Our dealers sell to small warehouses and factories that move pallets at night with nobody to drive. They ask for a driverless pallet stacker that fetches a pallet from the floor, sets it on a low rack or conveyor, and charges itself.

1. Carry 2,000 kg, centred across the forks, with its centre 600 mm from the fork face.
2. Take pallets 1,000 wide and 1,200 mm deep, with no bottom boards across the entry. The entry is 710 mm wide between the outer blocks and 100 mm high.
3. Raise the full load to 1,350 mm or more, in under 15 s.
4. Stay within 2,350 mm long, 1,000 mm wide and 2,300 mm high, and weigh at most 1,400 kg empty. Turn within a 2 m radius.
5. Travel at 1.1 m/s or more empty. Climb short 4% ramps laden with the load low.
6. Work indoors, dry, at 5 to 40 °C, on level floors with dips up to 4 mm.
7. Meet ISO 3691-4, with people detected in both directions of travel and a stop button within reach on either side.
8. Run on 24 V for 4 hours between charges at 20 full lifts an hour. Our dock presses two sprung shoes forward, one over the other, 157.5 and 234.5 mm above the floor. They carry 100 A, press with up to 150 N each and reach 100 mm out.
9. One fitter with a trolley must be able to change the battery, without a crane.
10. Staff must be able to set jobs at the truck while standing.
11. We plan 200 a year. It is a mid-priced product: cost matters, but not ahead of uptime.
12. We are a plate and welding shop with turning and milling. Injection moulds and castings won't pay back, and our largest mill takes pieces about 1 m long, so a finished frame can't be machined.

## Design

**Where the load stands**

The load decides the layout. In a counterbalanced truck, 1,200 mm remain behind the fork face. With the front axle 150 mm back, the load's moment is 2,000 kg × 750 mm. Even with the truck's centre of gravity 700 mm behind that axle, balancing it takes 2,140 kg, and I may weigh 1,400. Legs outside the pallet would make the truck wider than the 1,000 mm pallet, which is my whole width. The pallets are open below, so the legs go under them and the forks drop over the legs.

That stacks everything into a 100 mm entry. The forks' top is at 88 mm when lowered. Each leg is 130 mm wide, from 28 to 78.8 mm above the floor, inside a fork 141.9 mm wide between its webs: 6 mm a side. Over both forks I have 680 mm in the 710 mm entry.

Each leg carries a rocking pair of 85 mm rollers, 765 mm ahead of the fork face. I design for 11 kN a leg: the payload puts about 17 kN on the two, the truck the rest. Where the chassis cheek lets go of the leg, 855 mm behind the pivot, 11 kN × 855 / 55,900 mm³ is 168 MPa, about half of yield for S355 plate 50.8 mm thick.

A fork sees 9.81 kN × 600 mm at its heel. Two 19 mm webs, 58 mm deep there, under a 7.9 mm blade give 157 MPa. At three times the load that is 471 MPa, which S355 doesn't survive, so the webs are 450 HB wear plate, preheated for welding. The blade stays S355.

**One mast stage, one ram**

A second mast stage would add two channels and more overhang, and pays only if one stage can't reach. Rollers up to 476 mm, 1,500 mm of lift and 18 mm of spare track make uprights that end at 1,994 mm, so one stage does it. A central ram with two leaf chains over sheaves doubles a 750 mm stroke. I prefer this to two side cylinders, which must be kept in step.

The ram pushes with 2 × 2,136 kg × 9.81 = 42 kN. On a 63 mm bore that is 13.5 MPa, under a relief valve at 16. At 55 mm/s it needs 10.3 l/min of the power unit's 11. Each sheave carries 21 kN on two 6208 bearings, 10.5 kN each against a static 19. The thrust goes into a beam between the legs: 42 kN × 370 / 4 over 34,400 mm³ is 113 MPa.

The load hangs 697 mm ahead of the chains. With the carriage's own weight that is 14.3 kN m, taken by rollers 350 mm apart: 20 kN each. An upright bends at 7.15 kN m / 112,900 mm³ = 63 MPa. The contact under the rollers is the closer limit: an estimated 820 MPa on as-rolled tracks, still to be tested.

The frame can't be machined after welding, so mast and chassis are separate weldments. They meet at four M20 screws in 24 mm holes, with picked shims. The holes take up the errors, so friction must carry the load. About the screws the moment is 15.5 kN m, which gives 12.6 kN a joint over 613 mm, and the chains' upward pull brings that to 13.7. An M20 at 120 kN and a friction of 0.2 grips with 24. This needs bare faces, where the model still has paint.

**Driving from the nose**

The leg rollers can't swivel, so the truck turns about a point between them and its nose must move sideways. Two fixed, differentially driven wheels at the nose would scrub. One driven wheel that steers ±90° does it, with a castor on each side for stability.

On a rigid mount the castors would lift that wheel in a dip. Four springs press it down: 4 × 31.7 N/mm × 40 mm plus 0.85 kN of its own weight is 5.9 kN. It may droop 15 mm, for 10 mm of tread wear and a 5 mm dip, and then still presses with 4 kN.

A 4% ramp with 1.5% rolling resistance asks 3,250 kg × 9.81 × 0.055 = 1.75 kN, or 202 N m at the 230 mm wheel. The drive peaks at 400 and is rated 135, so ramps must be short. Grip at a friction of 0.5 is 2.95 kN, and 2.0 at full droop.

Turning the wheel on the spot takes about 0.5 × 5.9 kN × 75 mm / 4 = 55 N m. The servo's 1.27 N m through 50:1 and 84:18 gives 296 before losses, 240 rated. A lug stops the turntable at ±95°, before the motor cables' slack loop winds up.

**Battery, dock and cables**

Twelve sealed lead-acid cells hold 280 Ah at 24 V, 6.7 kWh. I reckon 15 Wh a lift, about 0.45 kW average for travel and 0.2 for electronics: just under 1 kW, so 80% of the charge lasts over 5 hours. The 240 kg tray stands across the truck on six rollers and rolls out sideways onto a trolley; a catch stops it before it can tip. Two brass bars in an acetal block meet the dock's shoes. Their faces lie 63 mm behind the bumper's front, within the shoes' reach.

The pressure hose bends once, at 130 mm radius, and passes above the battery. Fork cables run in an energy chain, then in a groove in each inner web, because the 6 mm between fork and leg must stay free.

**Seeing people behind the forks**

No safety scanner fits in a 60 mm fork, and scanners at the nose can't see between the legs. So one type 3, PL d scanner stands between the legs, just behind the fork face. It scans at 117 mm, 29 mm over the lowered forks, through an arch in the carriage plate. While the carriage or a load blocks that plane, the truck may not travel forks first. Forks-first speed is held to 0.3 m/s, and to 0.15 for the last stretch into a pallet. There its field is cut back, so the buyer must be asked to mark a hazard zone.

**Making it at 200 a year**

Structural plates are cut by laser, plasma or flame, tapped flat and welded in jigs. The legs (1,502 mm), uprights (1,915) and grooved webs (1,049) exceed the mill's 1 m; how to drill and groove them is still open. The hood, screen case and lidar dome are vacuum formed from ABS, so the hood's sides taper 2° to leave the tool. The skirt is rolled steel sheet. Gearbox, motor, ram, power unit, rollers and castors are bought.

Wheels and drive unit go into the chassis first, then mast and ram. The carriage is lowered into the channels from above and capped, then come chains, hydraulics and electrics. Battery and covers go on last. To change the battery, a fitter takes off the skirt (twelve screws) and the sill beside the tray, then undoes the plug and the tray's two screws, and draws the catch once the trolley stands alongside.

**Check against the brief**

- Payload: static sums met at the rated load. At three times that, the webs' 471 MPa also enters the heel's welds and S355 back: still to be worked out, as is fatigue where the cheeks are welded to the legs. The heel welds, which I estimate at 165,000 full lifts, and the mast's tracks are to be tested. At 20 lifts an hour that is 8,250 hours, and a cracked heel drops the load, so the computer must count every lift with a load, however low, as a full one and refuse more when a crack test or a new carriage is due, at counts which the weld test sets. The model doesn't have this count yet.
- Pallets: met, with 15 mm a side and 12 mm above. Pallets 800 mm wide don't fit.
- Lift: met, 1,574 mm where the top switch ends it, 14 short of the ram's stop; 1,350 is reached in (1,350 − 88) / 110 = 11.5 s of 15.
- Size: met, 2,100 × 880 × 2,055 mm of 2,350 × 1,000 × 2,300. Mass: 1,250 kg estimated, to be weighed.
- Turning: met, 1.76 m of 2 to the bumper's corner.
- Speed: met, 1.3 m/s empty for 1.1 asked. Ramp: met by the sums, but only 13% of grip is left at full droop; to be tested.
- Dips: met, 5 mm against 4, with a fully worn tread. Temperature: to be tested.
- ISO 3691-4: stop buttons met, one on each shoulder. Forks first is missed in part: a wedge over each fork's heel stays in shadow, 240 mm deep at the carriage's edge, where the carriage can strike someone, and safety-rated detection must cover it before release. That has still to be worked out: a foam edge would trip on every pallet that comes up against the carriage, and a further scanner needs a place that neither forks nor load cover. The model doesn't have it. Nose first is met by the sums: the lidars have no safety rating, and the foam bumper alone only covers creep speed, so two more type 3, PL d scanners stand on the bumper's corners and scan at 178 mm. Down a 4% ramp, laden and at full droop, (2.0 - 0.8) kN / 3,250 kg brakes at 0.37 m/s². With 0.3 s to react, 1.3 m/s then takes 0.4 + 2.3 = 2.7 m, and their fields reach 5. The rest is to be tested.
- Running time: to be tested. Dock heights: met, bars at 157.5 and 234.5 mm. The shoes' 300 N can't shift a braked wheel with 2 kN of grip. The leads are 35 mm² for the 100 A; the contacts' heating is to be tested.
- Battery change: met by layout, at the price of taking the skirt off: at 3% drag the tray rolls with about 70 N. But at the catch with no trolley, over 100 kg rests on the last roller, rated 80, which must be stronger.
- Jobs at the truck: met, a 24 inch touch screen centred at 1,255 mm.
- Cost: not costed. Uptime: not shown; it needs the lives of treads, chains and battery.

One limit goes in the manual: with a full load at full height I estimate that it tips sideways at 8°, so it stacks on level floors only.

design.py (build123d, millimetres) builds the pieces and their assembly, and ends with product, the parts list, where each made piece names the folder of its shop programs. Its other words: bodies: what moves as one, the first standing still; joins: how the copies of a body hold; joints: a tree, each at 0 in the pose drawn; stops: copies that meet at the end of a range; couples: gears, screws, belts and cables; rolls: how it runs on the floor; springs: their two ends; cables: drawn only; order: each copy with the way it comes from, and how far; show: about six seconds of the product at work; along: threaded on before the wire is fixed; carries: the load of its use; yearly: how many are made in a year; spec: the ratings, loads, sizes and flows of such a product; drives: what moves each axis; tools: tool points with their payload. Part 1 of 5:

FILE: design.py
"""Driverless 2-tonne pallet stacker: x runs along the forks from the fork face, y across, z up from the floor."""

import functools
import math

from build123d import *


# Stock thicknesses
T2, T3, T5, T6, T8, T10, T13, T16, T19, T25, T38, T51 = 1.9, 3.04, 4.76, 6.35, 7.94, 9.53, 12.7, 15.88, 19.05, 25.4, 38.1, 50.8
PITCH = {3: 0.5, 4: 0.7, 5: 0.8, 6: 1, 8: 1.25, 10: 1.5, 12: 1.75, 16: 2, 20: 2.5}  # ISO metric coarse
CLEAR = {3: 3.4, 4: 4.5, 5: 5.5, 6: 6.6, 8: 9, 10: 11, 12: 13.5, 16: 17.5}  # ISO 273 medium
SIDES, LEAD_IN = (-1, 1), 0.6
EDGE_BREAK = 0.4  # cut edges that a hand meets are chamfered so far, or tumbled on small pieces; the break is not drawn

# Forks and carriage
FORK_L, FORK_W, FORK_H, FORK_TOP, FORK_Y = 1150, 180, 60, 88, 250  # for open-bottom pallets of 1000 x 1200 with 710 between the outer blocks; too wide for pallets of 800
PAYLOAD, LOAD_CENTRE = 2000, 600  # kg, and mm from the fork face
FORK_LOW, FORK_UNDER, FORK_IN = FORK_TOP - FORK_H, FORK_TOP - T8, FORK_W - 2 * T19
FORK_WINDOW, FORK_EYE_X, FORK_TIP_Z = (170, 90), 1055, 48
TIP_RUN, TIP_ANGLE, TIP_R, TIP_LIP = 100, 12, 20, 6  # the tips taper to lead in between a pallet's blocks
LEAD_GROOVE, LEAD_NOTCH, TAIL_PLAY = (6.35, 5), (10, 16), 1.5  # the tip's lead lies sunk in the inner web
BACK_T, BACK_HALF, BACK_TOP, BACK_CORNER = T38, 350, 290, 45
HEEL_LOW, HEEL_RUN, HEEL_TOP = 22, (80, 260), 170  # the forks are deeper at the heel, and a block backs each outer web
HEEL_BEVEL, BLOCK_BEVEL, TAIL_LAND = 16, 12, 10  # 45 degree grooves that the welds of fork and heel block fill, and room for the fillet behind the blade's tail
LIFT = 1500  # single-stage mast: twice the ram's stroke, as far as the uprights allow
GUIDE_Z, GUIDE_D, GUIDE_STUB, STUB_L, GUIDE_Y, STUB_LAND = (126, 476), 88.4, 45, 13, 239.4, 42  # combined rollers 4.058: 20 kN each at rated load, 820 MPa on the track
STUB_SHIM, SIDE_PLAY, OVERRUN = 1, 0.3, 18  # the shims are picked to give the side play; at full lift so much track is left
ANCHOR_BAR_Z, TOP_BAR_X, TOP_BAR_Z = 160, -72, (400, 480)
EYE_SWITCH_Z, PALLET_SWITCH, BARREL = 64, (90, 130), 50
ARCH_HALF, ARCH_TOP, ARCH_R = 60, 150, 20  # the lowered carriage straddles the rear safety scanner, which looks out through this arch
CARRIER, CARRIER_H, CARRIER_R, CARRIER_FOOT, CARRIER_SOCKET, CARRIER_SCREWS = (-180, 175), 12.5, 38, 4, 10, [(26, 0), (38, 0)]  # energy chain to the carriage

# Legs and load rollers
LEG_W, LEG_LOW, LEG_TIP, LEG_SLOT, SLOT_X, SLOT_R = 130, 28, 1020, 98.6, 655, 9
LEG_TOP = LEG_LOW + T51
BOGIE_X, BOGIE_Z, ROLLER_STEP, ROLLER_D, ROLLER_W = 765, LEG_LOW + T51 / 2, 55, 85, 70
ENTRY, ENTRY_D, ENTRY_W = (1000, 49), 50, 96  # the small roller in a leg's tip
AXLE_D, ROCKER_Y, PRONG_Y, BOGIE_SWING = 20, 37, 57, 3
AXLE_SEAT, BUSH_SEAT, BUSH_GRIP, BUSH_FLANGE, SEAT_FLOAT = 19.97, 23, 0.06, (30, 1.5), 0.25
PIVOT_SHIM = 1  # the rockers have 2.8 a side in the torch-cut slot; shims are picked to leave 0.3 of end play
B6204, B6208 = (20, 47, 14), (40, 80, 18)  # bore, outside, width

# Housing
NOSE, CHIN_Z, TOP, REAR, HALF = -856, 330, 1045, -250, 378
TAPER, LEAN, CORNER, BROW, WALL = 2, 3.5, 105, 160, 4  # the taper of the sides is the hood's draft
SKIRT_X, SKIRT_LOW, SKIRT_TOP, QUARTER_TOP = -857.2, 136, 905, 637
CREASE_Z, CREASE_END, CREASE = 272, -640, (0.2, 0.3)  # the crease round the nose is an engraved line
QUARTER_SEAM = [(-730, 154), (-408, 263, 384), (-303, QUARTER_TOP)]  # so is the bevel along the quarter panel
HOOD_LOW, HOOD_HOLE, HOOD_EDGE = 315, 8, ((-597, 872), (-638, 350), (-690, 300))  # where the hood tucks under the skirt; the slanted corner lets the quarter panels by when the skirt is lifted over the corner scanners
FACE_HALF, FACE_LOW, STRIP_TOP, STRIP_W, STRIP_HALF, CHIN_HALF, CHIN_R = 207, 498, 815, 24, 231, 205, 100
FACE_W, FACE_FOOT, FACE_END, FACE_NOTCH, STRIP_LEAD = 490, 150, -430, 30, (215, 465)
EYE_Y, EYE_V, EYE = 101, 451, (98, 31)
EYE_WINDOW = (EYE[0] + 0.6, EYE[1] + 0.6, 4.3)
EYE_FRAME, EYE_SCREW_X, EYE_DEEP = (134, 54), 59, 8
VENT, VENT_RINGS, VENT_SLOT, VENT_ARC, FAN_PITCH, FAN_BORE = (-515, 809), (22, 35, 48), 6, 46, 71.5, 76
HOOD_SCREWS = [(-290, 889), (-570, 889), (-629, 640), (-680, 370)]
FAN = (VENT[0] - 12, VENT[1])
QUARTER_SCREWS = [(-497, 252), (-690, 168)]
GUARD_Z, GUARD_END, GUARD_SCREWS = (58, 134), -478, [(-515, 118), (-715, 118)]
SILL, SILL_SCREWS = (GUARD_END + 1, -210), [(-450, 76), (-290, 76)]  # the band beside the battery comes off on its own
GUARD_LEAD = (225, 80)
BUMPER_X, BUMPER_HALF, BUMPER_R, BUMPER_END, BUMPER_Z, EDGE = -950, 440, 70, -495, 97, 24
EDGE_DEEP, EDGE_PROUD, EDGE_RAIL = 56, 40, 48  # the foam trips within 6 mm and gives 24 more; from creep speed the laden truck stops in 18
EDGE_SCREWS = [(x, s * y) for s in SIDES for x, y in ((BUMPER_X + EDGE_RAIL, 110), (BUMPER_X + EDGE_RAIL, 300), (-780, BUMPER_HALF - EDGE_RAIL), (-530, BUMPER_HALF - EDGE_RAIL))]
SCANNER, POD, POD_SCREW, SCANNER_LEAD = (-864, 360), (42, 55, 10), 47, (-34, -54)  # the corner scanners are the same unit as the one behind the forks; half width of their plates, reach and half width of the ears
BLOCK, BLOCK_Z, BAR, BAR_STEP, BAR_SINK, BAR_SCREW = (176, 162, 30), 196, (154, 46, 19), 77, 15, 45
BAR_SLEEVE = 15  # brass, so that the lugs aren't clamped on plastic
BAR_ENDS, BAR_END_BORE = [(s * 66, 0) for s in SIDES], (10, 5.5)
STOP_BUTTON = (-520, 60)  # on each shoulder of the hood, ahead of the screen: x, and degrees above level
BLOCK_SCREWS = [(x, y) for x in (-72, 72) for y in (-71.5, 71.5)]

# Chassis
FLOOR_TOP = LEG_TOP + T19
BACK_WALL_X, BULKHEAD_X, NOSE_X = REAR - T13, -482, SKIRT_X + WALL
SIDE_FRONT, SIDE_TOP, DECK_Z, WELL_D = -745, 925, 155, 284
CHEEK_Y, CHEEK_LOW, CHEEK_TOP, CHEEK_END, MAST_BOLTS = FORK_Y + LEG_W / 2, 36, 895, -90, [(-158, 205), (-158, 818)]
MAST_SCREW, MAST_HOLE, MAST_WASHER, MAST_PAD = 20, 24, (21, 37, 3), 75
SIDE_LIDAR, LIDAR_BRACKET, BRACKET_R = (-150, 232), (60, 36, 32), 3
BRACKET_SCREWS, SIDE_LIDAR_Y, SIDE_LIDAR_SCREWS, CHEEK_LEAD = [(s * 18, 24) for s in SIDES], 34, [(s * 20, 15) for s in SIDES], (-222, 250)
REAR_SCANNER, REAR_SCANNER_X, REAR_SCANNER_Z = (80, 95), -50, 50  # width and height; it stands behind the fork face, and scans over the legs and the lowered forks
SCAN_WINDOW, SCAN_GLAND, SCAN_TAP = (50, 84), (-34, 55), 10  # the beam leaves at the middle of the window's height
SCANNER_PLATE_HALF, SCANNER_PLATE_LIP, SCANNER_HOLES, SCANNER_PINS = 50, 6, (60, 60), [(0, s * 30) for s in SIDES]  # the lip fends off pallets while the forks are up
SPRING_PIN_D, SPRING_PIN_L, SPRING_PIN_WALL, SPRING_PIN_CHAMFER, SPRING_PIN_SLOT, PIN_PLAY = 4, 16, 0.8, 0.75, 0.48, 0.4  # ISO 8752
CASTOR, CASTOR_HOLES, CASTOR_D, CASTOR_TRAIL = (-595, 245), (60, 80), 125, 38  # the plate lies across, so that its screws pass beside the fork
CASTOR_W, CASTOR_GAP, CASTOR_T, CASTOR_HEAD = 50, 54, 6, 16  # tread, width inside the fork, thickness of plate and fork, height of the swivel head
PUMP, PUMP_Z, TANK_D, PUMP_SCREWS = (-600, 260), 500, 150, [(-68, -68), (68, -68), (-68, 68), (68, 68)]
HOSE_D, HOSE_R, HOSE_Y, HOSE_NUT, FERRULE, OIL_WAY = 19, 130, 175, (22, 19), (24.5, 34), 7  # two-wire hose EN 853 2SN DN10, and its least bend radius
UNION, UNION_GAP, PUMP_PORT = (16.66, 1.337, 9.5), 4, (-25, HOSE_Y - PUMP[1], 61)  # G3/8: diameter, pitch, length in the nut
BATTERY_X, CELL, CELLS, TRAY_H, TRAY_EAR, TRAY_FOOT = -368.4, (198, 47, 680), 12, 690, 36, 305  # valve-regulated DIN 2 PzV 280 cells, which take no water
BED_Y, BED_ROLLER, BED_AXLE, BED_LIFT = [108 * (k - 2.5) for k in range(6)], (25, 160), (10, 190), 7  # the battery rolls out toward +y
BED_SLOT = (BED_AXLE[1] + 1, BED_AXLE[0] + 0.2, (BED_ROLLER[0] + BED_AXLE[0]) / 2 - BED_LIFT)
CATCH = (-65, FLOOR_TOP + BED_LIFT + TRAY_H + TRAY_EAR / 2)  # it stops the tray 55 mm short of tipping, and is drawn once a trolley stands alongside
BAY_INLETS, BAY_OUTLETS, BAY_OUTLET = [(-465, -400), (-337, -272)], (-260, -55, 55, 260), (80, 30, 10)  # 90 cm2 below and above; EN 62485-3 asks 52 for these cells
BATTERY_WINDOW, PLUG, PLUG_SIZE, PLUG_LAP, PLUG_POLE, PLUG_PAD = (-474, BACK_WALL_X, FLOOR_TOP - 2, 868), (11, 455), (70, 108, 33), 32, 17.5, 10
PLUG_SCREWS, POWER_D, POWER_Z = [(0, s * 17.5) for s in SIDES], 16, (340, 300)  # 70 mm2 leads, and where they pass the bulkhead
BUSH_D, HOSE_HOLE, POWER_HOLE = 16, 34, 25  # holes for cable bushes and grommets
LOOM_Z, LOOM_Y = 990, {"beacon": -225, "height": -175, "carriage": CARRIER[1], "lidar": 225, "side lidar": 290, "rear scanner": -290}  # through the back wall
LOOM_HOLES = [(y, LOOM_Z) for y in LOOM_Y.values()]

# Drive unit
DRIVE_X, WHEEL_D, WHEEL_W, WHEEL_PCD = -632, 230, 75, 80
GEARBOX_TOP, COUNTER_Y, STAGE = 290, 72, 5  # two stages of 5:1
MODULE, RING_TEETH, PINION_TEETH, TOOTH_W, BACKLASH = 3, 84, 18, 24, 0.15
PINION_Y = -MODULE * (RING_TEETH + PINION_TEETH) / 2
SLEW, SLEW_IN, SLEW_OUT, SLEW_HOLES, SLEW_Z = (115, 240, 28), 139, 217, 12, 320  # crossed roller bearing RU 178
SLEW_TOP, SLEW_SEAT, SLEW_SINK, SLEW_RELIEF = SLEW_Z + SLEW[2], SLEW[1] + 0.12, 3, (184, 4)  # a recess centres the outer ring and so sets the gears' centres within 0.08
STEER, LUG, LUG_Z, LUG_SEAT, LUG_TRACK = 95, 12, 10.5, (19, 1), (85, 96)  # a screw's head on the turntable meets the ends of its track in the drive plate
PLATE_Z = SLEW_TOP - SLEW_SINK
PLATE_TOP = PLATE_Z + T19
NECK_D, PILOT_D, MOTOR_Z, MOTOR_FLANGE, MOTOR_PCD, MOTOR_H, SHAFT_D = 164, 100, 384, 196, 180, 216, 20
BRAKE_H, BRAKE_PCD, SERVO_HOLES, SERVO_PILOT, BOLT_SINK = 48, 112, 64, 62, 19
ENCODER_H, HUB_SCREW_Z = 38, 5
POSTS, FIXTURE_HOLES = [(x, y) for x in (-105, 105) for y in (-130, 130)], [(x, y) for x in (-122, 122) for y in (-75, 75)]
PILLAR_D, SLEEVE_D, TUBE_SEAT, DROOP, BUMP = 44.45, 35, 46, 15, 10  # the droop takes 10 of tread wear and a dip of 5
SLEEVE_BORE, SLEEVE_PLAY = 20, 0.2  # the sleeves find their places in the bushes before their screws are tightened
SPRING_WIRE, SPRING_D, SPRING_COILS, SPRING_L, SPRING_FREE, SPRING_SEAT = 8, 64, 7.5, 110, 150, 6  # the wheel presses with 5.9 kN, and with 4 at full droop
SPRING_Z = PLATE_TOP + SPRING_SEAT
PILLAR_L, SLEEVE_L = PLATE_Z - DROOP - DECK_Z - T16, DROOP + T19 + SPRING_SEAT + SPRING_L

# Mast, ram and chains
RAIL, RAIL_X, RAIL_Y = (127, 53.975, 19.05), -133, 250
RAIL_TOP = GUIDE_Z[1] + LIFT + OVERRUN
RAIL_FRONT, RAIL_OUT = RAIL_X - RAIL[0] / 2, RAIL_Y + RAIL[1]
CAP_SCREWS = [(RAIL_X + s * (RAIL[0] - RAIL[2]) / 2, 275) for s in SIDES]
CLIP = (272, 1259)
TIE_Z, LOW_TIE_Z, TIE_X, ANCHOR_L = 906, 300, -246, 72
RAM_X, RAM_D, RAM_BORE, ROD_D, RAM_TOP, PORT_Z, YOKE_SCREW, YOKE_EAR = -155, 76, 63, 50, 985, 850, 52, 25
FEED_X, BEAM_W = -RAM_D / 2 - 12, 80
SHEAVE_Z, SHEAVE_D, SHEAVE_W, SHEAVE_Y, TREAD_D = 1078, 135, 50, 82, 102
CHAIN_GROOVE, CHAIN_H = tuple(SHEAVE_W / 2 + s * 13.5 for s in SIDES), 15  # leaf chain BL 544, midway between the two bearings
CHAIN_Y, CHAIN_R = SHEAVE_Y + sum(CHAIN_GROOVE) / 2, (TREAD_D + CHAIN_H) / 2
HEAD_D, HEAD_SOCKET, HEAD_SINK, HEAD_END, SHEAVE_WEB = 69.85, 15, 10, 132, SHEAVE_W / 2 - B6208[2]
KEEPER_Y, KEEPER_POST, KEEPER_SINK = 55, 40, 5
REEL, WIRE_X = (-136, -175), 22

# Bridge and lidar
BRIDGE_X, BRIDGE_HALF, BRIDGE_Z, GUSSET_Z, BRIDGE_HOLE, BRIDGE_EYE = -290, 280, (1868, 1975), 1775, (-243, 1938), 235
BAND_X, BAND_HALF, BAND_R, BAND_LOW, BAND_SCREW = -350, 155, 50, 1862, 80
LIDAR_X, LIDAR_PLATE_Z, LIDAR_D, LIDAR_SCREW, BEACON_X = -288, 1948, 56, 42, -319
LIDAR_Z = LIDAR_PLATE_Z + T6
DOME, DOME_DRAFT, DOME_EDGE, SKIN, RIM_GAP = (120, 306, 48), 5, 28, 3, 0.1
ROOF_D, ROOF_Z, ROOF_POSTS, POST_D, POST_HOLE = 156, 2047, [(x, y) for x in (-20, 20) for y in (-68, 68)], 7.938, 12
TOP_SWITCH = (112, 1899)  # set to 120 mm, it sees the chain keeper 14 mm of lift before the ram's end
BEACON_LEAD, LIDAR_LEAD = (-60, 1915), (30, 40)

# Screen
SCREEN_X, SCREEN_FRONT, SCREEN_HALF, SCREEN_Z, SCREEN_SHOULDER, SCREEN_DRAFT = -420, -476, 302, (1047, 1532), 1500, 3
DISPLAY, DISPLAY_Z, CAMERA, CAMERA_Z, CASE_SCREW = (524, 325), 1255, (94, 38), 1480, (1331, 28)
BEZEL, BEZEL_SEAM = (274, 1446, 4), (2.381, 0.8)  # the seam round the display: half width, top and corner; width and depth
SCREEN_LIP = (1462, 14, 15)  # the lip behind the arched top: foot, width and depth
STAND_HALF, VESA, CAMERA_SCREW, DECK_SCREW, FOOT_SCREW = 150, 100, 35, (110, 1011), (-388, 110)  # VESA 100
TOP_DECK_Z, TOP_DECK_HALF, TOP_DECK_SCREW = 1040.5 - T5, 235, 150
SWITCH_X, ISOLATOR_Y, RESET_Y, SWITCH_HOLE, SWITCH_NUT = -335, -165, 120, 22.5, (22, 29, 6)
ISOLATOR_SCREWS, ISOLATOR_STUDS = [(s * 22, 0) for s in SIDES], (-80, -55)

# Electrics: length, width and height of each unit, and its place on the power panel or the shelf
SHELF_Z, SHELF_HALF, SHELF_POST, SHELF_SCREW, BEND_R = 877, 364, 120, (130, 912), 8
PANEL, PANEL_SCREWS = (-150, 315, 500, 815), [(x, z) for x in (-135, 300) for z in (515, 640)]
UNITS = {
    "Traction inverter": ((170, 140, 70), [(205, 735)]),
    "Steering drive": ((130, 80, 40), [(200, 570)]),
    "Contactor": ((46, 60, 70), [(66, 770), (66, 690), (-16, 770), (-16, 690)]),
    "Branch fuse": ((66, 32, 30), [(-102, 770), (-102, 690)]),
    "Minus busbar": ((150, 30, 30), [(200, 637)]),
    "Fuse block": ((70, 50, 30), [(0, 625)]),
    "Converter": ((100, 60, 35), [(-60, 560)]),
    "Computer": ((150, 130, 55), [(-372, 240)]),
    "Safety controller": ((150, 110, 65), [(-372, -262)]),
}
IO_BOARD, IO_X, IO_HOLES, STANDOFF, PCB = (84, 170), -319, (74, 160), 10, 1.6
IO_PLUGS = {name: (x, 58.5 - 19.5 * k) for x, names in ((-31, "supply charge valve pump horn lights fan"), (31, "can fork_2 pallet fork_1 height top beacon")) for k, name in enumerate(names.split())}
EYE_BOARD, EYE_PLUGS = (130, 50), [(-30, -18), (30, -18)]


def sin(degrees):
    return math.sin(math.radians(degrees))


def cos(degrees):
    return math.cos(math.radians(degrees))


def tan(degrees):
    return math.tan(math.radians(degrees))


def half_width(x, inset=0):
    """Half the housing's width at x, so far inside the hood's skin."""
    return HALF - inset / cos(TAPER) + (x - REAR) * tan(TAPER)


def ring_of(pcd, count, start=0):
    return [(pcd / 2 * cos(start + 360 * k / count), pcd / 2 * sin(start + 360 * k / count)) for k in range(count)]


def grid(dx, dy, x=0, y=0):
    return [(x + a * dx / 2, y + b * dy / 2) for a in SIDES for b in SIDES]


def contour(*corners):
    """A flat face through corners (x, y), or (x, y, radius) where they are rounded."""
    runs = []
    for k, corner in enumerate(corners):
        here = Vector(*corner[:2])
        back, on = ((Vector(*c[:2]) - here).normalized() for c in (corners[k - 1], corners[(k + 1) % len(corners)]))
        if len(corner) > 2:
            half = math.acos(back.dot(on)) / 2
            reach, rise = corner[2] / math.tan(half), corner[2] / math.sin(half) - corner[2]
            runs.append((here + back * reach, here + (back + on).normalized() * rise, here + on * reach))
        else:
            runs.append((here,))
    edges = []
    for run, after in zip(runs, runs[1:] + runs[:1]):
        if len(run) > 1:
            edges.append(Edge.make_three_point_arc(*run))
        edges.append(Edge.make_line(run[-1], after[0]))
    face = Face(Wire(edges))
    return face if face.normal_at().Z > 0 else -face


def about_y(*corners):
    """The corners of a right half, and their mirror images."""
    return [*corners, *((-c[0], *c[1:]) for c in corners[::-1] if c[0])]


def about_x(*corners):
    return [*corners, *((c[0], -c[1], *c[2:]) for c in corners[::-1] if c[1])]


def holes(d, spots):
    """Round holes in the sketch at hand."""
    with Locations(*spots):
        Circle(d / 2, mode=Mode.SUBTRACT)


def window(x, y, width, height, radius):
    with Locations((x, y)):
        RectangleRounded(width, height, radius, mode=Mode.SUBTRACT)


def pin(d, z0, z1, spots=((0, 0),), on=Plane.XY, mode=Mode.ADD):
    """Round bosses on the part at hand, from z0 to z1 above a plane."""
    with Locations(*[on.location * Pos(x, y, (z0 + z1) / 2) for x, y in spots]):
        Cylinder(d / 2, abs(z1 - z0), mode=mode)


def bore(d, z0, z1, spots=((0, 0),), on=Plane.XY):
    pin(d, z0, z1, spots, on, Mode.SUBTRACT)


def block(x0, x1, y0, y1, z0, z1, mode=Mode.ADD):
    with Locations(((x0 + x1) / 2, (y0 + y1) / 2, (z0 + z1) / 2)):
        Box(abs(x1 - x0), abs(y1 - y0), abs(z1 - z0), mode=mode)


def turned(*corners):
    """A solid of revolution about z, from its half section (radius, z)."""
    with BuildPart() as part:
        with BuildSketch(Plane.XZ):
            add(contour(*corners))
        revolve(axis=Axis.Z)
    return part.part


def mouths(builder, *sizes):
    """The upper edges of a plate's holes of those diameters."""
    return [e for e in builder.edges().filter_by(GeomType.CIRCLE).group_by(Axis.Z)[-1] if e.is_closed and round(2 * e.radius, 2) in sizes]


def tap_drill(d):
    return {4: 3.3, 8: 6.8, 12: 10.2}.get(d, d - PITCH[d])


def blind_threads(taps):
    """Blind tapped holes (mouth, direction, thread, depth), drilled three pitches deeper."""
    for mouth, way, d, depth in taps:
        core, deep = tap_drill(d) / 2, depth + 3 * PITCH[d]
        add(Plane(mouth, z_dir=way).location * turned((0, 0), (d / 2, 0), (d / 2, depth), (core, depth), (core, deep), (0, deep + core / tan(59))), mode=Mode.SUBTRACT)


def level(z):
    return Plane.XY.offset(z).location


def across(x):
    """For a plate whose sketch is y, z and whose thickness runs toward +x."""
    return Plane.YZ.offset(x).location


def facing_front(x):
    return Plane((x, 0, 0), x_dir=(0, -1, 0), z_dir=(-1, 0, 0)).location


def along(y):
    """For a plate whose sketch is x, z and whose thickness runs toward -y."""
    return Plane.XZ.offset(-y).location


def pair(inner, thickness, centre=0):
    return [along(centre - inner), along(centre + inner + thickness)]


def flank(s, inset, thickness=0):
    """For a plate that lies along a side of the housing: its sketch is x, z."""
    way = Vector(cos(TAPER), s * sin(TAPER), 0)
    inward = Vector(sin(TAPER), -s * cos(TAPER), 0)
    return Plane(Vector(REAR, s * HALF, 0) - way * REAR + inward * (inset + thickness * (s < 0)), x_dir=way, z_dir=inward * s).location


FLIP = Rot(180, 0, 0)


def on_flank(s, spot, inset):
    """A place on a side of the housing, with z pointing outward."""
    return flank(s, inset) * Pos(*spot) * (FLIP if s > 0 else Location())


def outward(s, x, y, z):
    return Pos(x, s * y, z) * Rot(-90 * s, 0, 0)


def on_face(inset):
    """The leaning front of the hood: y runs up the slope from the chin."""
    return Plane((NOSE, 0, CHIN_Z), x_dir=(0, -1, 0), z_dir=(-cos(LEAN), 0, sin(LEAN))).offset(-inset).location


# ---------------------------------------------------------------- Chassis

INNER = WALL + T8  # from the hood's skin to the inside of the side walls
LEG_PINS = [(BOGIE_X, BOGIE_Z), ENTRY]


def make_leg():
    with BuildPart() as leg:
        with BuildSketch():
            add(contour(*about_x((BULKHEAD_X, LEG_W / 2), (LEG_TIP, LEG_W / 2, 8), (LEG_TIP, LEG_SLOT / 2), (SLOT_X, LEG_SLOT / 2, SLOT_R))))
        extrude(amount=T51)
        for x, z in LEG_PINS:
            bore(AXLE_D, -LEG_W, LEG_W, [(x, z - LEG_LOW)], Plane.XZ)
            bore(6, z - LEG_LOW, T51, [(x, PRONG_Y)])  # set screw for the pivot
    return leg.part


def make_ram_beam():
    """It takes the ram's thrust from under the floor plate to the legs."""
    with BuildPart() as beam:
        with BuildSketch():
            Rectangle(BEAM_W, 2 * FORK_Y - LEG_W)
        extrude(amount=T51)
    return beam.part


def make_scanner_plate():
    """It stands out from the ram beam, between the legs, and carries the rear safety scanner."""
    root, end = RAM_X + BEAM_W / 2 - REAR_SCANNER_X, REAR_SCANNER[0] / 2 + SCANNER_PLATE_LIP
    with BuildPart() as plate:
        with BuildSketch():
            add(contour(*about_x((root, SCANNER_PLATE_HALF), (end, SCANNER_PLATE_HALF, 10))))
            holes(CLEAR[5], grid(*SCANNER_HOLES))
            holes(SPRING_PIN_D, SCANNER_PINS)
        extrude(amount=T8)
    return plate.part


def make_floor_plate():
    inlets = [corner for a, b in BAY_INLETS for corner in ((a, half_width(a, INNER)), (a, CHEEK_Y + 8, 10), (b, CHEEK_Y + 8, 10), (b, half_width(b, INNER)))]
    with BuildPart() as plate:
        with BuildSketch():
            add(contour(*about_x((BULKHEAD_X, half_width(BULKHEAD_X, INNER)), *inlets, (REAR, half_width(REAR, INNER)), (REAR, RAIL_OUT - 2), (RAIL_FRONT - 12, RAIL_OUT - 2), (RAIL_FRONT - 12, 210, 10), (-100, 210, 15))))
            holes(22, [(RAM_X, 0)])
            holes(10, [(BATTERY_X, s * TRAY_FOOT) for s in SIDES])
            holes(5, [(REEL[0] - 38, REEL[1] + s * 18) for s in SIDES])
            for y in BED_Y:
                window(BATTERY_X, y, BED_ROLLER[1] + 6, BED_ROLLER[0] + 5, 3)
        extrude(amount=T19)
        with BuildSketch(Plane.XY.offset(T19)):
            with Locations(*[(BATTERY_X, y) for y in BED_Y]):
                SlotCenterToCenter(*BED_SLOT[:2])
        extrude(amount=-BED_SLOT[2], mode=Mode.SUBTRACT)
    return plate.part


def make_battery_stop():
    with BuildPart() as stop:
        with BuildSketch():
            RectangleRounded(48, 30, 3)
        extrude(amount=T19)
    return stop.part


def make_side_wall():
    with BuildPart() as wall:
        with BuildSketch():
            add(contour((SIDE_FRONT, GUARD_Z[0], 10), (REAR, GUARD_Z[0]), (REAR, SIDE_TOP), (-605, SIDE_TOP, 30), (-655, 640), (SIDE_FRONT, 330, 100)))
            add(contour((-700, 215, 20), (-520, 215, 20), (-520, 460, 20), (-635, 460, 20), (-650, 330, 40), (-700, 300, 20)), mode=Mode.SUBTRACT)  # hand hole to the springs and the tank
            x0, x1, z0, z1 = BATTERY_WINDOW
            window((x0 + x1) / 2, (z0 + z1) / 2, x1 - x0, z1 - z0, 3)  # the battery rolls out through it
            holes(FAN_BORE, [FAN])
            holes(CLEAR[4], grid(FAN_PITCH, FAN_PITCH, *FAN))
            holes(6, HOOD_SCREWS + QUARTER_SCREWS + SILL_SCREWS)
            holes(8, GUARD_SCREWS)
        extrude(amount=T8)
    return wall.part


BACK_WALL_TAPS = [((s * TOP_DECK_SCREW, TOP_DECK_Z, T13 / 2), (0, -1, 0), 6, 12) for s in SIDES]


def make_back_wall():
    half = half_width(BACK_WALL_X, INNER)
    with BuildPart() as wall:
        with BuildSketch():
            add(contour(*about_y((half, FLOOR_TOP), (half, TOP_DECK_Z, CORNER - 5))))
            holes(HOSE_HOLE, [(HOSE_Y, PORT_Z)])
            holes(20, [CATCH])  # M20 x 1.5
            for y in BAY_OUTLETS:
                window(y, SHELF_Z - 8 - BAY_OUTLET[1] / 2, *BAY_OUTLET)
            holes(BUSH_D, LOOM_HOLES)
            holes(6, [(s * SHELF_SCREW[0], SHELF_SCREW[1]) for s in SIDES])
        extrude(amount=T13)
        blind_threads(BACK_WALL_TAPS)
    return wall.part


BULKHEAD_TAPS = [((s * SHELF_POST, SHELF_Z, T8 / 2), (0, -1, 0), 4, 10) for s in SIDES]


def make_bulkhead():
    """With the shelf, which is bedded in sealant, it shuts the battery's bay off from the switchgear."""
    half = half_width(BULKHEAD_X, INNER)
    with BuildPart() as wall:
        with BuildSketch():
            add(contour(*about_y((half, FLOOR_TOP), (half, SHELF_Z))))
            holes(6, [(-x, z) for x, z in PANEL_SCREWS])
            holes(HOSE_HOLE, [(HOSE_Y, PORT_Z)])
            holes(POWER_HOLE, [(POWER_Y, z) for z in POWER_Z])
        extrude(amount=T8)
        blind_threads(BULKHEAD_TAPS)
    return wall.part


def make_castor_deck():
    with BuildPart() as deck:
        with BuildSketch():
            add(contour(*about_x((NOSE_X + T8, 235), (SIDE_FRONT - 35, 290), (SIDE_FRONT, half_width(SIDE_FRONT, INNER)), (BULKHEAD_X, half_width(BULKHEAD_X, INNER)))))
            holes(WELL_D, [(DRIVE_X, 0)])
            window(NOSE_X + T8, 0, 70, 130, 10)  # room for the charging leads
            holes(8, [spot for s in SIDES for spot in grid(*CASTOR_HOLES, CASTOR[0], s * CASTOR[1])])
        extrude(amount=T16)
    return deck.part


def make_nose_plate():
    with BuildPart() as plate:
        with BuildSketch():
            add(contour(*about_y((110, GUARD_Z[0], 8), (110, 295, 20))))
            window(0, BLOCK_Z, 120, 112, 10)
            holes(6, [(x, BLOCK_Z + y) for x, y in BLOCK_SCREWS])
        extrude(amount=T8)
    return plate.part


def make_cheek():
    with BuildPart() as cheek:
        with BuildSketch():
            add(contour((REAR, CHEEK_LOW), (CHEEK_END, CHEEK_LOW), (CHEEK_END, CHEEK_TOP, 10), (REAR, CHEEK_TOP)))
            holes(MAST_HOLE, MAST_BOLTS)
            holes(BUSH_D, [CHEEK_LEAD])
            holes(5, [(SIDE_LIDAR[0] + x, SIDE_LIDAR[1] + z) for x, z in BRACKET_SCREWS])
        extrude(amount=T13)
    return cheek.part


PILLAR_TAPS = [((0, 0, PILLAR_L), (0, 0, -1), 16, 28)]


def make_pillar():
    with BuildPart() as pillar:
        pin(PILLAR_D, 0, PILLAR_L)
        blind_threads(PILLAR_TAPS)
    return pillar.part


def make_pump_shelf():
    front = PUMP[0] - 90
    with BuildPart() as shelf:
        with BuildSketch():
            add(contour((BULKHEAD_X, PUMP[1] - 88), (BULKHEAD_X, half_width(BULKHEAD_X, INNER)), (front, half_width(front, INNER)), (front, PUMP[1] - 88, 15)))
            holes(TANK_D + 3, [PUMP])
            holes(8, [(PUMP[0] + x, PUMP[1] + y) for x, y in PUMP_SCREWS])
        extrude(amount=T8)
    return shelf.part


# ---------------------------------------------------------------- Load rollers


def make_rocker():
    rise = BOGIE_Z - ROLLER_D / 2
    with BuildPart() as rocker:
        with BuildSketch():
            add(contour(*about_y((ROLLER_STEP + 24, -rise - 22, 18), (ROLLER_STEP + 24, -rise + 20, 18), (0, 23, 100))))
            holes(AXLE_SEAT, [(s * ROLLER_STEP, -rise) for s in SIDES])
            holes(BUSH_SEAT, [(0, 0)])
        extrude(amount=T10)
    return rocker.part


def plain_pin(d, length, lead=1):
    return [(0, 0), (d / 2 - lead, 0), (d / 2, lead), (d / 2, length - lead), (d / 2 - lead, length), (0, length)]


AXLE_L = 2 * (ROCKER_Y + T10)
ROLLER_AXLE = plain_pin(AXLE_D + 0.01, AXLE_L)  # k5 in the bearings, pressed into the rockers
ROCKER_PIVOT = plain_pin(AXLE_D - 0.04, LEG_W - 1)
PIVOT_GROOVE = (17, *((LEG_W - 1) / 2 + PRONG_Y + s * 3.25 for s in SIDES))  # for the set screw's tip: diameter, from, to


def make_roller_axle():
    return turned(*ROLLER_AXLE)


def make_rocker_pivot():
    with BuildPart() as pivot:
        add(turned(*ROCKER_PIVOT))
        add(level(PIVOT_GROOVE[1]) * tube(PIVOT_GROOVE[0], AXLE_D + 1, PIVOT_GROOVE[2] - PIVOT_GROOVE[1]), mode=Mode.SUBTRACT)
    return pivot.part


def make_load_roller():
    with BuildPart() as roller:
        pin(ROLLER_D, -ROLLER_W / 2, ROLLER_W / 2)
        fillet(roller.edges().filter_by(GeomType.CIRCLE), 4)
        bore(B6204[1] - 6, -ROLLER_W, ROLLER_W)
        for s in SIDES:
            bore(B6204[1] - 0.012, s * (ROLLER_W / 2 - B6204[2] - SEAT_FLOAT), s * ROLLER_W)
    return roller.part


def make_rocker_bush():
    """Flanged bush ISO 3547; the flange takes the side thrust against a shim."""
    with BuildPart() as bush:
        pin(BUSH_SEAT + BUSH_GRIP, -10, 0)
        pin(BUSH_FLANGE[0], 0, BUSH_FLANGE[1])
        bore(AXLE_D, -10, BUSH_FLANGE[1])
    return bush.part


def make_entry_roller():
    half = ENTRY_W / 2
    with BuildPart() as roller:
        pin(ENTRY_D, -half, half)
        fillet(roller.edges().filter_by(GeomType.CIRCLE), 3)
        bore(AXLE_D + 0.1, -half, half)
    return roller.part


# ---------------------------------------------------------------- Mast and bridge

RAIL_L = RAIL_TOP - LEG_TOP
RAIL_TAPS = [((x - RAIL_X, RAIL_OUT - y, RAIL_L), (0, 0, -1), 8, 16) for x, y in CAP_SCREWS]


def rail(s):
    """A channel with its back on y = 0; s: the side of the truck that it stands on."""
    with BuildPart() as upright:
        with BuildSketch():
            add(contour(*about_y((RAIL[0] / 2, 0), (RAIL[0] / 2, RAIL[1]), (RAIL[0] / 2 - RAIL[2], RAIL[1]), (RAIL[0] / 2 - RAIL[2], RAIL[2]))))
        extrude(amount=RAIL_L)
        bore(MAST_SCREW, -RAIL[2], 0, on_rail(s, MAST_BOLTS), Plane.XZ)
        blind_threads(RAIL_TAPS + clip_tap(s))
    return upright.part


def on_rail(s, spots):
    return [(s * (x - RAIL_X), z - LEG_TOP) for x, z in spots]


def clip_tap(s):
    return [((-s * RAIL[0] / 2, RAIL_OUT - CLIP[0], CLIP[1] - LEG_TOP), (s, 0, 0), 5, 8)]


def make_left_upright():
    return rail(-1)


def make_right_upright():
    return rail(1)


def make_mast_pad():
    with BuildPart() as pad:
        with BuildSketch():
            RectangleRounded(MAST_PAD - 10, MAST_PAD, 5)
            holes(MAST_SCREW, [(0, 0)])
        extrude(amount=T10)
    return pad.part


def make_mast_shim():
    """Picked to fill the gap that lets the mast down between the cheeks."""
    with BuildPart() as shim:
        with BuildSketch():
            RectangleRounded(MAST_PAD, MAST_PAD, 3)
            with Locations((-MAST_PAD / 2, 0)):
                SlotCenterToCenter(MAST_PAD, MAST_SCREW + 1, mode=Mode.SUBTRACT)
        extrude(amount=CHEEK_Y - RAIL_OUT - T10)
    return shim.part


TIE_TAPS = [((RAM_X, s * YOKE_SCREW, T38 / 2), (-1, 0, 0), 8, 18) for s in SIDES] + [((CARRIER[0] - x, CARRIER[1], T38), (0, 0, -1), 4, 10) for x, _ in CARRIER_SCREWS]


def make_mast_tie():
    with BuildPart() as tie:
        with BuildSketch():
            add(contour(*about_x((TIE_X, RAIL_OUT - 4, 10), (RAIL_FRONT, RAIL_OUT - 4), (RAIL_FRONT, 150, 30), (RAM_X, YOKE_SCREW + 16))))
            holes(RAM_D, [(RAM_X, 0)])
            holes(CLEAR[16], [(RAM_X - CHAIN_R, s * CHAIN_Y) for s in SIDES])
        extrude(amount=T38)
        blind_threads(TIE_TAPS)
    return tie.part


def make_ram_yoke():
    with BuildPart() as yoke:
        with BuildSketch():
            add(contour(*about_x((1, YOKE_SCREW + 14), (YOKE_EAR, YOKE_SCREW + 14), (YOKE_EAR, 42), (RAM_D / 2 + 13, 22, 15))))
            holes(RAM_D, [(0, 0)])
        extrude(amount=T19)
        bore(CLEAR[8], 0, 40, [(s * YOKE_SCREW, T19 / 2) for s in SIDES], Plane.YZ)
    return yoke.part


def make_low_tie():
    with BuildPart() as tie:
        with BuildSketch():
            add(contour(*about_x((TIE_X, RAIL_OUT - 4, 10), (RAIL_FRONT, RAIL_OUT - 4), (RAIL_FRONT, 90), (RAM_X + FEED_X - 13, 50))))
        extrude(amount=T19)
    return tie.part


def make_bridge_plate():
    with BuildPart() as plate:
        with BuildSketch():
            add(contour(*about_y((BRIDGE_HALF, BRIDGE_Z[0]), (BRIDGE_HALF, BRIDGE_Z[1]), (BAND_HALF + 1, BRIDGE_Z[1]), (BAND_HALF + 1, LIDAR_PLATE_Z))))
            holes(BUSH_D, [BEACON_LEAD])
            holes(12, [TOP_SWITCH])
            holes(30, [(s * BRIDGE_EYE, sum(BRIDGE_Z) / 2) for s in SIDES])
        extrude(amount=T13)
    return plate.part


def make_bridge_cheek():
    front = BRIDGE_X + T13
    with BuildPart() as cheek:
        with BuildSketch():
            with BuildLine():
                Polyline((front, BRIDGE_Z[0]), (front, BRIDGE_Z[1]), (RAIL_FRONT, BRIDGE_Z[1]), (RAIL_FRONT, GUSSET_Z), (RAIL_FRONT - 12, GUSSET_Z))
                RadiusArc((RAIL_FRONT - 12, GUSSET_Z), (front, BRIDGE_Z[0]), -130)
            make_face()
            holes(38, [BRIDGE_HOLE])
        extrude(amount=T13)
    return cheek.part


def make_mast_cap():
    """At full lift the upper roller's crown stands in the notch, which is too narrow to let it out."""
    inner, rear, web, notch = RAIL_Y - 4, RAIL_X + RAIL[0] / 2 + 2, RAIL_OUT - RAIL[2], GUIDE_D / 2 - 2
    with BuildPart() as cap:
        with BuildSketch():
            add(contour((-205, inner, 5), (RAIL_X - notch, inner), (RAIL_X - notch, web, 3), (RAIL_X + notch, web, 3), (RAIL_X + notch, inner), (rear, inner, 5), (rear, RAIL_OUT, 10), (-125, 345, 10), (-205, 345, 10)))
            holes(CLEAR[8], CAP_SCREWS)
        extrude(amount=T13)
    return cap.part


BEACON_TAPS = [((BAND_X + T2, s * BAND_SCREW, T10 / 2), (1, 0, 0), 4, 8) for s in SIDES]


def make_beacon_plate():
    with BuildPart() as plate:
        with BuildSketch():
            add(contour(*about_x((BAND_X + T2, BAND_HALF - T2, BAND_R - T2), (BRIDGE_X, BAND_HALF - T2))))
            holes(16, [(BEACON_X, 0)])  # M16 x 1.5
        extrude(amount=T10)
        blind_threads(BEACON_TAPS)
    return plate.part


def make_lidar_plate():
    with BuildPart() as plate:
        with BuildSketch():
            RectangleRounded(2 * (LIDAR_X - BAND_X - T2), 2 * (BAND_HALF - T2), BAND_R - T2)
            holes(5, ROOF_POSTS)
            holes(4, [(0, s * LIDAR_SCREW) for s in SIDES])
            holes(BUSH_D, [LIDAR_LEAD])
        extrude(amount=T6)
    return plate.part


def make_lidar_band():
    with BuildPart() as band:
        with BuildSketch():
            add(contour(*about_x((0, BAND_HALF, BAND_R), (BRIDGE_X - BAND_X, BAND_HALF))))
            add(contour(*about_x((T2, BAND_HALF - T2, BAND_R - T2), (100, BAND_HALF - T2))), mode=Mode.SUBTRACT)
        extrude(amount=LIDAR_Z - BAND_LOW)
        bore(CLEAR[4], 0, 5, [(s * BAND_SCREW, BRIDGE_Z[0] + T10 / 2 - BAND_LOW) for s in SIDES], Plane.YZ)
    return band.part


def dome_body(inset, below=0):
    """The dome's shape, so far inside its skin, and carried on below its rim."""
    grow = below * tan(DOME_DRAFT) - inset / cos(DOME_DRAFT)
    with BuildPart() as body:
        with BuildSketch(Plane.XY.offset(-below)):
            RectangleRounded(DOME[0] + 2 * grow, DOME[1] + 2 * grow, BAND_R - T2 + grow)
        extrude(amount=DOME[2] - inset + below, taper=DOME_DRAFT)
        fillet(body.edges().group_by(Axis.Z)[-1], DOME_EDGE - inset)
    return body.part


def make_lidar_dome():
    with BuildPart() as dome:
        add(dome_body(0))
        add(dome_body(SKIN, 5), mode=Mode.SUBTRACT)
        split(bisect_by=Plane.XY.offset(RIM_GAP))
        bore(LIDAR_D + 2, 20, 60)
        bore(POST_HOLE, 20, 60, ROOF_POSTS)
    return dome.part


POST_L, POST_THREAD, POST_RELIEF = ROOF_Z - LIDAR_Z, 7, (3.8, 1.6)
ROOF_POST = [(1.9, -POST_THREAD), (2.5, 0.6 - POST_THREAD), (2.5, 0), (POST_D / 2, 0), (POST_D / 2, POST_L - 0.4), (POST_D / 2 - 0.4, POST_L)]
POST_TAPS = [((0, 0, POST_L), (0, 0, -1), 4, 9)]


def make_roof_post():
    with BuildPart() as post:
        add(turned((0, -POST_THREAD), *ROOF_POST, (0, POST_L)))
        add(level(-POST_RELIEF[1]) * tube(POST_RELIEF[0], POST_D, POST_RELIEF[1]), mode=Mode.SUBTRACT)
        blind_threads(POST_TAPS)
    return post.part


def make_lidar_roof():
    with BuildPart() as roof:
        with BuildSketch():
            Circle(ROOF_D / 2)
            holes(CLEAR[4], ROOF_POSTS)
        extrude(amount=T5)
    return roof.part


BRACKET_HOLES, BRACKET_FLANGE_HOLES = [(CLEAR[3], [(x, SIDE_LIDAR_Y + y) for x, y in SIDE_LIDAR_SCREWS])], [(CLEAR[5], BRACKET_SCREWS)]


def make_lidar_bracket():
    with BuildPart() as bracket:
        add(bent_angle(*LIDAR_BRACKET, T3, BRACKET_R))
        for d, spots in BRACKET_HOLES:
            bore(d, 0, T3, spots)
        for d, spots in BRACKET_FLANGE_HOLES:
            bore(d, -T3, 0, spots, Plane.XZ)
    return bracket.part


# ---------------------------------------------------------------- Carriage and forks


LEG_NOTCH = tuple(FORK_Y + s * FORK_IN / 2 for s in SIDES)


def carriage_back_blank():
    inner, outer = LEG_NOTCH
    low, high = (EYE_SWITCH_Z + s * LEAD_NOTCH[1] / 2 for s in SIDES)
    notch = [(inner, HEEL_LOW, 3), (inner, low), (inner - LEAD_NOTCH[0], low, 4), (inner - LEAD_NOTCH[0], high, 4), (inner, high), (inner, FORK_TOP), (outer, FORK_TOP), (outer, HEEL_LOW, 3)]
    with BuildPart() as back:
        with BuildSketch():
            add(contour(*about_y((ARCH_HALF, ARCH_TOP, ARCH_R), (ARCH_HALF, HEEL_LOW, 3), *notch, (BACK_HALF, HEEL_LOW, 3), (BACK_HALF, BACK_TOP - BACK_CORNER, 15), (BACK_HALF - BACK_CORNER, BACK_TOP, 15))))
            holes(12, [PALLET_SWITCH])
        extrude(amount=BACK_T)
    return back.part


def make_carriage_back():
    """The notches over the legs are bevelled for welding: all round toward the forks, and on the outer side toward the heel blocks."""
    outer = LEG_NOTCH[1]
    with BuildPart() as back:
        add(carriage_back_blank())
        with BuildSketch(Plane.XY.offset(BACK_T)):
            with Locations(*[(s * FORK_Y, 0) for s in SIDES]):
                Rectangle(FORK_IN + 2 * HEEL_BEVEL, 2 * (FORK_TOP + HEEL_BEVEL))
        extrude(amount=-HEEL_BEVEL, taper=45, mode=Mode.SUBTRACT)
        with BuildSketch(Plane.XZ):
            add(contour((outer, 0), (outer + BLOCK_BEVEL, 0), (outer, BLOCK_BEVEL)))
            mirror(about=Plane.YZ)
        extrude(amount=-FORK_UNDER, mode=Mode.SUBTRACT)
    return back.part


def make_heel_block():
    """It carries the outer web's thrust round the leg to the roller plate."""
    notch, edge = FORK_Y + FORK_IN / 2, BACK_HALF - 4
    with BuildPart() as heel:
        with BuildSketch():
            add(contour((GUIDE_Y, FORK_TOP), (notch, FORK_TOP), (notch, HEEL_LOW + 6), (edge, HEEL_LOW + 6), (edge, HEEL_TOP - 30, 30), (GUIDE_Y, HEEL_TOP)))
        extrude(amount=T25)
    return heel.part

def make_roller_plate():
    front, end, top = RAIL_X - STUB_LAND, TOP_BAR_X + T19, GUIDE_Z[1] + STUB_LAND
    with BuildPart() as plate:
        with BuildSketch():
            add(contour((front, FORK_TOP, 20), (-BACK_T, FORK_TOP), (-BACK_T, BACK_TOP - 5), (end, BACK_TOP + 30, 30), (end, TOP_BAR_Z[1]), (RAIL_X + STUB_LAND, top, 30), (front, top, 30)))
            holes(GUIDE_STUB, [(RAIL_X, z) for z in GUIDE_Z])
        extrude(amount=T19)
        chamfer(mouths(plate, GUIDE_STUB), LEAD_IN)
    return plate.part


ANCHOR_BAR_TAPS = [((REEL[0] + WIRE_X, REEL[1], 0), (0, 0, 1), 4, 8)] + [((CARRIER[0] + 2 * CARRIER_R + x, CARRIER[1], 0), (0, 0, 1), 4, 10) for x, _ in CARRIER_SCREWS]


def make_anchor_bar():
    half, front = GUIDE_Y - T19, RAM_X + CHAIN_R - 24
    with BuildPart() as bar:
        with BuildSketch():
            add(contour(*about_x((-BACK_T, half), (front, half), (front, 78, 8), (-92, 78, 10))))
            holes(CLEAR[16], [(RAM_X + CHAIN_R, s * CHAIN_Y) for s in SIDES])
        extrude(amount=T19)
        blind_threads(ANCHOR_BAR_TAPS)
    return bar.part


def make_top_bar():
    with BuildPart() as bar:
        with BuildSketch():
            add(contour(*about_y((GUIDE_Y - T19, TOP_BAR_Z[0]), (GUIDE_Y - T19, TOP_BAR_Z[1]))))
        extrude(amount=T19)
    return bar.part


TIP_X, FORK_NOSE_X = FORK_L - TIP_RUN, FORK_L - TIP_LIP - T6
WEB_END = TIP_X - T6 * sin(TIP_ANGLE)
NOSE_WING = (FORK_NOSE_X - BEND_R + (BEND_R + T6) * sin(TIP_ANGLE) - TIP_X) / cos(TIP_ANGLE)
NOSE_HALF = FORK_W / 2 - NOSE_WING * sin(TIP_ANGLE) - (BEND_R + T6) * cos(TIP_ANGLE)


def make_fork_blade():
    """Its tail passes through the carriage back, and is welded on both faces of it."""
    tail = FORK_IN / 2 - TAIL_PLAY
    with BuildPart() as blade:
        with BuildSketch():
            add(contour(*about_x((TAIL_LAND - BACK_T - T25, tail, 5), (0, tail), (0, FORK_W / 2), (TIP_X, FORK_W / 2), (FORK_L, FORK_W / 2 - TIP_RUN * tan(TIP_ANGLE), TIP_R))))
            window(BOGIE_X, 0, *FORK_WINDOW, 15)
            window(FORK_EYE_X, 0, 60, 30, 14)
        extrude(amount=T8)
    return blade.part


def make_fork_web():
    with BuildPart() as web:
        with BuildSketch():
            add(contour((0, HEEL_LOW), (HEEL_RUN[0], HEEL_LOW), (HEEL_RUN[1], FORK_LOW), (WEB_END, FORK_LOW), (WEB_END, FORK_UNDER), (0, FORK_UNDER)))
        extrude(amount=T19)
    return web.part


def grooved_web(face):
    """face: the height, in the flat, of the side that looks at the leg."""
    with BuildPart() as web:
        add(make_fork_web())
        block(0, WEB_END, *(EYE_SWITCH_Z + s * LEAD_GROOVE[0] / 2 for s in SIDES), face - LEAD_GROOVE[1], face + LEAD_GROOVE[1], Mode.SUBTRACT)
    return web.part


def make_left_inner_web():
    return grooved_web(0)


def make_right_inner_web():
    return grooved_web(T19)


def make_fork_nose():
    """A strip bent to the tip's taper; the lower edges of its wings ramp down to the webs."""
    def half(inset):
        x, y, front = TIP_X - inset * sin(TIP_ANGLE), FORK_W / 2 - inset * cos(TIP_ANGLE), FORK_NOSE_X + T6 - inset
        return [(front, y - (front - x) * tan(TIP_ANGLE), BEND_R + T6 - inset), (x, y)]

    wing = Plane((TIP_X, FORK_W / 2, 0), x_dir=(cos(TIP_ANGLE), -sin(TIP_ANGLE), 0), z_dir=(-sin(TIP_ANGLE), -cos(TIP_ANGLE), 0))
    with BuildPart() as nose:
        with BuildSketch(wing):
            add(contour((0, FORK_LOW), (NOSE_WING, FORK_TIP_Z), (0, FORK_TIP_Z)))
        extrude(amount=T6)
        mirror(about=Plane.XZ)
        with BuildSketch(Plane.XY.offset(FORK_TIP_Z)):
            add(u_band(half(0), half(T6)))
        extrude(amount=FORK_UNDER - FORK_TIP_Z)
        bore(12, FORK_NOSE_X, FORK_L, [(0, EYE_SWITCH_Z)], Plane.YZ)
    return nose.part


GUIDE_REACH = RAIL_OUT - RAIL[2] - GUIDE_Y - STUB_SHIM - SIDE_PLAY
SIDE_ROLLER, GUIDE_RACE, GUIDE_COLLAR = (26, 18), 54, 62
COVER_Z, COVER_SINK, COVER_SCREWS = (GUIDE_REACH - 9.5, GUIDE_REACH - 3.5), 3, [(s * 18, 0) for s in SIDES]


def make_guide_stub():
    """The combined roller's stub is welded in bare; the jig's key in its pocket turns the side-thrust roller's axis along x, so that it rolls up the mast."""
    with BuildPart() as stub:
        pin(GUIDE_STUB - 0.03, -STUB_L, 0)
        chamfer(stub.edges().group_by(Axis.Z)[0], 1)
        pin(GUIDE_COLLAR, 0, 10)
        pin(GUIDE_RACE, 10, COVER_Z[0])
        with BuildSketch(Plane.XY.offset(COVER_Z[0])):
            Rectangle(SIDE_ROLLER[1] + 0.4, SIDE_ROLLER[0] + 2)
        extrude(amount=-18, mode=Mode.SUBTRACT)
        bore(5, COVER_Z[0] - 10, COVER_Z[0], COVER_SCREWS)
    return stub.part


def make_guide_cover():
    """It keeps the main roller on, and carries the side-thrust roller."""
    with BuildPart() as cover:
        pin(GUIDE_COLLAR, *COVER_Z)
        pin(SIDE_ROLLER[0], -SIDE_ROLLER[1] / 2, SIDE_ROLLER[1] / 2, [(0, GUIDE_REACH - SIDE_ROLLER[0] / 2)], Plane.YZ)
        bore(CLEAR[5], *COVER_Z, COVER_SCREWS)
        bore(10, COVER_Z[1] - COVER_SINK, COVER_Z[1], COVER_SCREWS)
    return cover.part


def make_guide_roller():
    with BuildPart() as roller:
        pin(GUIDE_D, 10.1, 41)
        chamfer(roller.edges().filter_by(GeomType.CIRCLE), 3)
        bore(GUIDE_RACE + 0.06, 0, 50)
        bore(GUIDE_COLLAR + 0.4, COVER_Z[0] - 0.1, 50)
    return roller.part


# ---------------------------------------------------------------- Lift

PISTON_Z, PISTON_H, ROD_TOP = FLOOR_TOP + 16, 46, SHEAVE_Z - HEAD_D / 2 + HEAD_SOCKET
ELBOW_X, UNION_L, INLET_Z = FEED_X - 12, UNION_GAP + UNION[2], PISTON_Z - 2


def make_ram_barrel():
    with BuildPart() as barrel:
        pin(RAM_D, FLOOR_TOP, RAM_TOP)
        pin(RAM_D + 10, RAM_TOP - 35, RAM_TOP)  # gland with U-seal, guide ring and wiper
        pin(21.6, FLOOR_TOP - 10, FLOOR_TOP)
        block(FEED_X - 16, 0, -16, 16, FLOOR_TOP, FLOOR_TOP + 32)  # port block below the piston, with the burst valve in it
        pin(15, FLOOR_TOP, PORT_Z, [(FEED_X, 0)])  # feed pipe
        block(ELBOW_X, -RAM_BORE / 2, -12, 12, PORT_Z - 12, PORT_Z + 12)
        pin(15, -HOSE_Y, 0, [(FEED_X, PORT_Z)], Plane.XZ)
        block(ELBOW_X, FEED_X + 12, HOSE_Y - 12, HOSE_Y + 12, PORT_Z - 12, PORT_Z + 12)
        pin(UNION[0], ELBOW_X - UNION_L, ELBOW_X, [(HOSE_Y, PORT_Z)], Plane.YZ)  # G3/8 hose union
        bore(OIL_WAY, ELBOW_X - UNION_L, FEED_X, [(HOSE_Y, PORT_Z)], Plane.YZ)
        bore(10, -HOSE_Y - 6, 0, [(FEED_X, PORT_Z)], Plane.XZ)
        bore(11, INLET_Z - 5, PORT_Z + 6, [(FEED_X, 0)])
        bore(OIL_WAY, FEED_X, 0, [(0, INLET_Z)], Plane.YZ)
        bore(RAM_BORE, PISTON_Z, PISTON_Z + PISTON_H + LIFT / 2)
        bore(ROD_D + 0.1, PISTON_Z, RAM_TOP)
    return barrel.part


def make_ram_rod():
    with BuildPart() as rod:
        pin(ROD_D - 0.04, PISTON_Z, ROD_TOP)
        chamfer(rod.edges().group_by(Axis.Z)[-1], 1)
        pin(RAM_BORE - 0.1, PISTON_Z, PISTON_Z + PISTON_H)
        bore(10, ROD_TOP - 22, ROD_TOP)
    return rod.part


CLIP_GROOVE, RING_GROOVE = (37.5, 1.85), (83.5, 2.65)  # DIN 471, 40 x 1.75, and DIN 472, 80 x 2.5
BEARINGS_END = SHEAVE_WEB + 2 * B6208[2]
_start, _seat = SHEAVE_Y + SHEAVE_WEB, B6208[0] / 2 + 0.005
